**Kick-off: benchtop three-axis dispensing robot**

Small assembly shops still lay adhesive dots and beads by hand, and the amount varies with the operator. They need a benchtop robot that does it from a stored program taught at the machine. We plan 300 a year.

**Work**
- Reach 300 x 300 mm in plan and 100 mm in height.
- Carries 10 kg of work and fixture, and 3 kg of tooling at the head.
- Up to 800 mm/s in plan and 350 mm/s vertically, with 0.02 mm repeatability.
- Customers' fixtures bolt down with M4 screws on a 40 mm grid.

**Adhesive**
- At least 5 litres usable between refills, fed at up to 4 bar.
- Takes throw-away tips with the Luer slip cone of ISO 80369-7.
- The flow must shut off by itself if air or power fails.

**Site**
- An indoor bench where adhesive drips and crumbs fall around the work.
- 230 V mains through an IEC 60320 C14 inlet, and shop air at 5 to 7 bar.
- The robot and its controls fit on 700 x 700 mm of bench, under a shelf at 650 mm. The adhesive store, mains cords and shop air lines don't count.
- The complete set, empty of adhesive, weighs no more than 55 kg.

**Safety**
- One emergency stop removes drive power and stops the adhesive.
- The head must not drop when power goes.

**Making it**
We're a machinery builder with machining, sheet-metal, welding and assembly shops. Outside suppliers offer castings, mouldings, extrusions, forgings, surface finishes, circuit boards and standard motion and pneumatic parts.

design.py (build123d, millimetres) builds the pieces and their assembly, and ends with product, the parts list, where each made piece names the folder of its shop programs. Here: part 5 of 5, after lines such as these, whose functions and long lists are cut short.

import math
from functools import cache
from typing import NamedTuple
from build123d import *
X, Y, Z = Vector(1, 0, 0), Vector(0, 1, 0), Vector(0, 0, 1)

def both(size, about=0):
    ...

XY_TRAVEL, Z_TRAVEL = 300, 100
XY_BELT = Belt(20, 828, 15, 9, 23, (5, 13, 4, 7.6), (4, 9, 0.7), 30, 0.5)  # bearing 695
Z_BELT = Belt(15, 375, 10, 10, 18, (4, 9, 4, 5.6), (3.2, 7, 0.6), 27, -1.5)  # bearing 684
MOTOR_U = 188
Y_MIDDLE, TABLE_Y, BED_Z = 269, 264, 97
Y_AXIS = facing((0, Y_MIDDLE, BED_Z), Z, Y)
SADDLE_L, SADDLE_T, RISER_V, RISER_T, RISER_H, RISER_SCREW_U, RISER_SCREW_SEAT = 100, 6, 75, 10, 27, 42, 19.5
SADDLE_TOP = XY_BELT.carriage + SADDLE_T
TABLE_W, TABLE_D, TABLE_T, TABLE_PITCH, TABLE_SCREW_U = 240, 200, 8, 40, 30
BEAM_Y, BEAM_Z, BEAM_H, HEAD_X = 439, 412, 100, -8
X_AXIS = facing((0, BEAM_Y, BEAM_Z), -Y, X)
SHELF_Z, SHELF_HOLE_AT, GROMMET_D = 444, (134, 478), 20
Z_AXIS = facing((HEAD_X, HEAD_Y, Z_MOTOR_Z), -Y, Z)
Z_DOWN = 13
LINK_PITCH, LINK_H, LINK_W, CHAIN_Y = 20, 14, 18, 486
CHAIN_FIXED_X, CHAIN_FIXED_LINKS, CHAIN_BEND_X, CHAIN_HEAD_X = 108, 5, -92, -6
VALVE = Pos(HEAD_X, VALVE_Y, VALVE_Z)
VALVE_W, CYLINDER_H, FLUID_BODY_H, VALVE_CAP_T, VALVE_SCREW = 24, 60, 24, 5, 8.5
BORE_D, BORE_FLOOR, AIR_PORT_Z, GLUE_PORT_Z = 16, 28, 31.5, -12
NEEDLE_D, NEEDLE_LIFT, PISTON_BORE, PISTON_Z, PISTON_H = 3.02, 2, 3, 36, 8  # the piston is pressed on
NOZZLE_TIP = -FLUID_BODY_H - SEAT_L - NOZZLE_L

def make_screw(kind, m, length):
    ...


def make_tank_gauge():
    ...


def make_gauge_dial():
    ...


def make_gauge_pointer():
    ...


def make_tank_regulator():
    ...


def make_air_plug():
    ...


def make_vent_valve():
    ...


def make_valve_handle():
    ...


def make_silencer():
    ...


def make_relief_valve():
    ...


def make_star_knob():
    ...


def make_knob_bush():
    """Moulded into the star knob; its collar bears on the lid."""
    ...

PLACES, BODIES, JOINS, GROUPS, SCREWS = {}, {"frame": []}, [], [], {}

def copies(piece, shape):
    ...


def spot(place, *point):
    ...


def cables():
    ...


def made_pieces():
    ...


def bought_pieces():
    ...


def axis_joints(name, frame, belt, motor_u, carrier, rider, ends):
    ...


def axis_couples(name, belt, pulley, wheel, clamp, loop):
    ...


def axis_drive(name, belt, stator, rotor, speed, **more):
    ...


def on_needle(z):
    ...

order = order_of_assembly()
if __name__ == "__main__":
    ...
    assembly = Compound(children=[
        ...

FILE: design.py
        *copies("Outlet handle", make_valve_handle()),  # Outlet handle
        *copies("Relief valve", make_relief_valve()),  # Relief valve
        *copies("Vent valve", make_vent_valve()),  # Vent valve
        *copies("Vent handle", make_valve_handle()),  # Vent handle
        *copies("Silencer", make_silencer()),  # Silencer
        *copies("Tank regulator", make_tank_regulator()),  # Tank regulator
        *copies("Air plug", make_air_plug()),  # Air plug
        *copies("Tank gauge", make_tank_gauge()),  # Tank gauge
        *copies("Tank gauge dial", make_gauge_dial()),  # Tank gauge dial
        *copies("Tank gauge pointer", make_gauge_pointer()),  # Tank gauge pointer
        *copies("Star knob", make_star_knob()),  # Star knob
        *copies("Knob bush", make_knob_bush()),  # Knob bush
        *copies("Button screw M3x5", make_screw("Button", 3, 5)),  # Button screw M3x5
        *copies("Button screw M3x6", make_screw("Button", 3, 6)),  # Button screw M3x6
        *copies("Button screw M3x8", make_screw("Button", 3, 8)),  # Button screw M3x8
        *copies("Button screw M4x8", make_screw("Button", 4, 8)),  # Button screw M4x8
        *copies("Button screw M4x10", make_screw("Button", 4, 10)),  # Button screw M4x10
        *copies("Button screw M4x12", make_screw("Button", 4, 12)),  # Button screw M4x12
        *copies("Button screw M5x16", make_screw("Button", 5, 16)),  # Button screw M5x16
        *copies("Cap screw M3x8", make_screw("Cap", 3, 8)),  # Cap screw M3x8
        *copies("Cap screw M3x10", make_screw("Cap", 3, 10)),  # Cap screw M3x10
        *copies("Cap screw M3x12", make_screw("Cap", 3, 12)),  # Cap screw M3x12
        *copies("Cap screw M3x14", make_screw("Cap", 3, 14)),  # Cap screw M3x14
        *copies("Cap screw M3x18", make_screw("Cap", 3, 18)),  # Cap screw M3x18
        *copies("Cap screw M3x30", make_screw("Cap", 3, 30)),  # Cap screw M3x30
        *copies("Cap screw M4x12", make_screw("Cap", 4, 12)),  # Cap screw M4x12
        *copies("Cap screw M4x16", make_screw("Cap", 4, 16)),  # Cap screw M4x16
        *copies("Cap screw M4x20", make_screw("Cap", 4, 20)),  # Cap screw M4x20
        *copies("Cap screw M4x25", make_screw("Cap", 4, 25)),  # Cap screw M4x25
        *copies("Cap screw M4x30", make_screw("Cap", 4, 30)),  # Cap screw M4x30
        *copies("Cap screw M5x12", make_screw("Cap", 5, 12)),  # Cap screw M5x12
        *copies("Cap screw M5x16", make_screw("Cap", 5, 16)),  # Cap screw M5x16
        *copies("Cap screw M5x20", make_screw("Cap", 5, 20)),  # Cap screw M5x20
        *copies("Cap screw M5x25", make_screw("Cap", 5, 25)),  # Cap screw M5x25
        *copies("Cap screw M6x16", make_screw("Cap", 6, 16)),  # Cap screw M6x16
        *copies("Countersunk screw M4x30", make_screw("Countersunk", 4, 30)),  # Countersunk screw M4x30
        *copies("Pan screw M3x6", make_screw("Pan", 3, 6)),  # Pan screw M3x6
        *copies("Pan screw M3x8", make_screw("Pan", 3, 8)),  # Pan screw M3x8
        *copies("Pan screw M4x20", make_screw("Pan", 4, 20)),  # Pan screw M4x20
        *copies("Pan screw M6x10", make_screw("Pan", 6, 10)),  # Pan screw M6x10
        *copies("Set screw M3x5", make_screw("Set", 3, 5)),  # Set screw M3x5
    ])

    product = {
        "name": "Benchtop three-axis dispensing robot",
        "yearly": 300,
        "pieces": made_pieces() | bought_pieces(),
        "bodies": BODIES,
        "joins": JOINS,
        "joints": [
            *axis_joints("y", Y_AXIS, XY_BELT, MOTOR_U, "frame", "table", both(XY_TRAVEL / 2, Y_MIDDLE - TABLE_Y)),
            *axis_joints("x", X_AXIS, XY_BELT, MOTOR_U, "frame", "head", both(XY_TRAVEL / 2, -HEAD_X)),
            *axis_joints("z", Z_AXIS, Z_BELT, 0, "head", "slide", (Z_DOWN - Z_TRAVEL, Z_DOWN)),
            {"name": "needle", "type": "slide", "on": "slide", "moves": "needle", "at": on_needle(PISTON_Z), "axis": Z, "range": [0, NEEDLE_LIFT]},
            {"name": "chain", "type": "slide", "on": "frame", "moves": "chain bend", "at": [CHAIN_BEND_X, CHAIN_Y, SHELF_Z], "axis": X,
             "range": both(XY_TRAVEL / 4, -HEAD_X / 2), "lifts_off": True}],
        "couples": [
            *axis_couples("y", XY_BELT, "Pulley-1", "Idler-1", "Belt clamp-1", "Belt-1"),
            *axis_couples("x", XY_BELT, "Pulley-2", "Idler-2", "Belt clamp-2", "Belt-2"),
            *axis_couples("z", Z_BELT, "Z pulley-1", "Z idler-1", "Z belt clamp-1", "Z belt-1"),
            {"follows": "chain", "drive": "x", "ratio": 0.5, "cable": True}],
        "stops": [{"joint": "needle", "at": 0, "between": ["Needle-1", "Seat insert-1"]},
                  {"joint": "needle", "at": NEEDLE_LIFT, "between": ["Needle-1", "Micrometer-1"]}],
        "springs": [{"copy": "Valve spring-1", "from": ["needle", on_needle(PISTON_Z + PISTON_H)], "to": ["slide", on_needle(CYLINDER_H)]}],
        "drives": [axis_drive("y", XY_BELT, "Motor stator-1", "Motor rotor-1", 800),
                   axis_drive("x", XY_BELT, "Motor stator-2", "Motor rotor-2", 800),
                   axis_drive("z", Z_BELT, "Z motor stator-1", "Z motor rotor-1", 350, brake=True),
                   {"joint": "needle", "by": ["Valve cylinder-1", "Piston-1"], "rated": 95, "peak": 135, "speed": 200}],  # 5 and 7 bar on the piston
        "tools": [{"on": "Nozzle-1", "at": on_needle(NOZZLE_TIP), "payload_kg": 3},
                  {"on": "Table-1", "at": [0, TABLE_Y, BED_Z + SADDLE_TOP + RISER_H + TABLE_T], "payload_kg": 10}],
        "carries": [{"on": ["Table-1"], "newtons": 100}, {"on": ["Tool plate-1"], "newtons": 30}],
        # Mains, 110/230 V, 4 A: inlet with fuse, front rocker (both poles), filter, supply. Earth: inlet, chassis, deck, rear panel, supply and its 0 V.
        # 24 V, 8.8 A from the supply: the motion card (1 A), and through inrush limiter, stop relay and terminal strip the three drivers (2.5 A each).
        # 5 V, 0.6 A and 3.3 V, 0.1 A: made on the motion card, for display, pendant, drivers' inputs (13 mA each, through MOSFETs) and logic.
        # Y motor: driver 1, 5 mm cable in the base. X motor: driver 2, 4.5 mm cable up the right column (3.5 A a phase).
        # Z motor: driver 3, three 0.5 mm2 high-flex cores through column and chain. Its brake: the card's brake output, 2.5 mm cable beside them.
        # Home switches: the card's three home inputs, 2.5 mm screened cables beside the motors'. Fan: the card's fan plug. There are no encoders.
        # Stop button: its closed contact feeds the stop relay, the brake, the four outputs and the dispenser's stop loop, and lets the step pulses out.
        #   Opened, it cuts the drives' power and pulses, the brake falls in, both solenoids drop, the air is dumped and the spring shuts the needle.
        #   The card reads the drivers' rail back at the terminal strip, and won't start again after a welded contact.
        # Test and run buttons, keypad, display and the five sockets have a plug each on the card. No lead fits a header of another pin-out.
        # Controller: own fused inlet and rocker, 24 V 0.6 A to the timer board; case, cover and supply are earthed. A patch lead brings trigger and stop loop.
        #   Its own solenoid holds air ready at the head while the stop is out; only the head's solenoid is timed.
        #   Its vacuum knob is for a syringe in the valve's place, and stays shut here.
        # The two mains cords and the two shop air lines (5 to 7 bar to the controller, and to the tank's plug) are the user's.
        # The pendant hangs unplugged: stored programs run without it.
        "cables": cables(),
        "order": order,
        "show": [{"move": {"x": -130, "y": -110}, "seconds": 0.7}, {"move": {"x": -85, "y": -55}, "seconds": 0.4}, {"move": {"z": Z_DOWN - Z_TRAVEL}, "seconds": 0.6},
                 {"move": {"needle": NEEDLE_LIFT}, "seconds": 0.1}, {"move": {"x": 100}, "seconds": 0.9}, {"move": {"y": 100}, "seconds": 0.8},
                 {"move": {"x": -85}, "seconds": 0.9}, {"move": {"y": -55}, "seconds": 0.8}, {"move": {"needle": 0}, "seconds": 0.1},
                 {"move": {"z": Z_DOWN}, "seconds": 0.6}, {"move": {"x": 0, "y": 0, "z": 0}, "seconds": 0.6}],
        "spec": {"grams": 46000, "volts": 230, "watts": 200,
                 "loads": [{"in": "Tank shell-1", "bar": 4.5}, {"in": "Valve cylinder-1", "bar": 7},
                           {"on": "Controller lid-1", "newtons": 100, "way": -Z}, {"on": "Pendant hook-1", "newtons": 100, "way": -Z},
                           {"on": "Nozzle nut-1", "newtons": 100, "way": Y}],
                 "flows": [{"of": "glue", "bar": 4, "in": spot(VALVE, VALVE_W / 2 + 9.5, 0, GLUE_PORT_Z + 9), "out": on_needle(NOZZLE_TIP + 1),
                            "open": {"needle": NEEDLE_LIFT}, "shut": {"needle": 0}}]},
    }
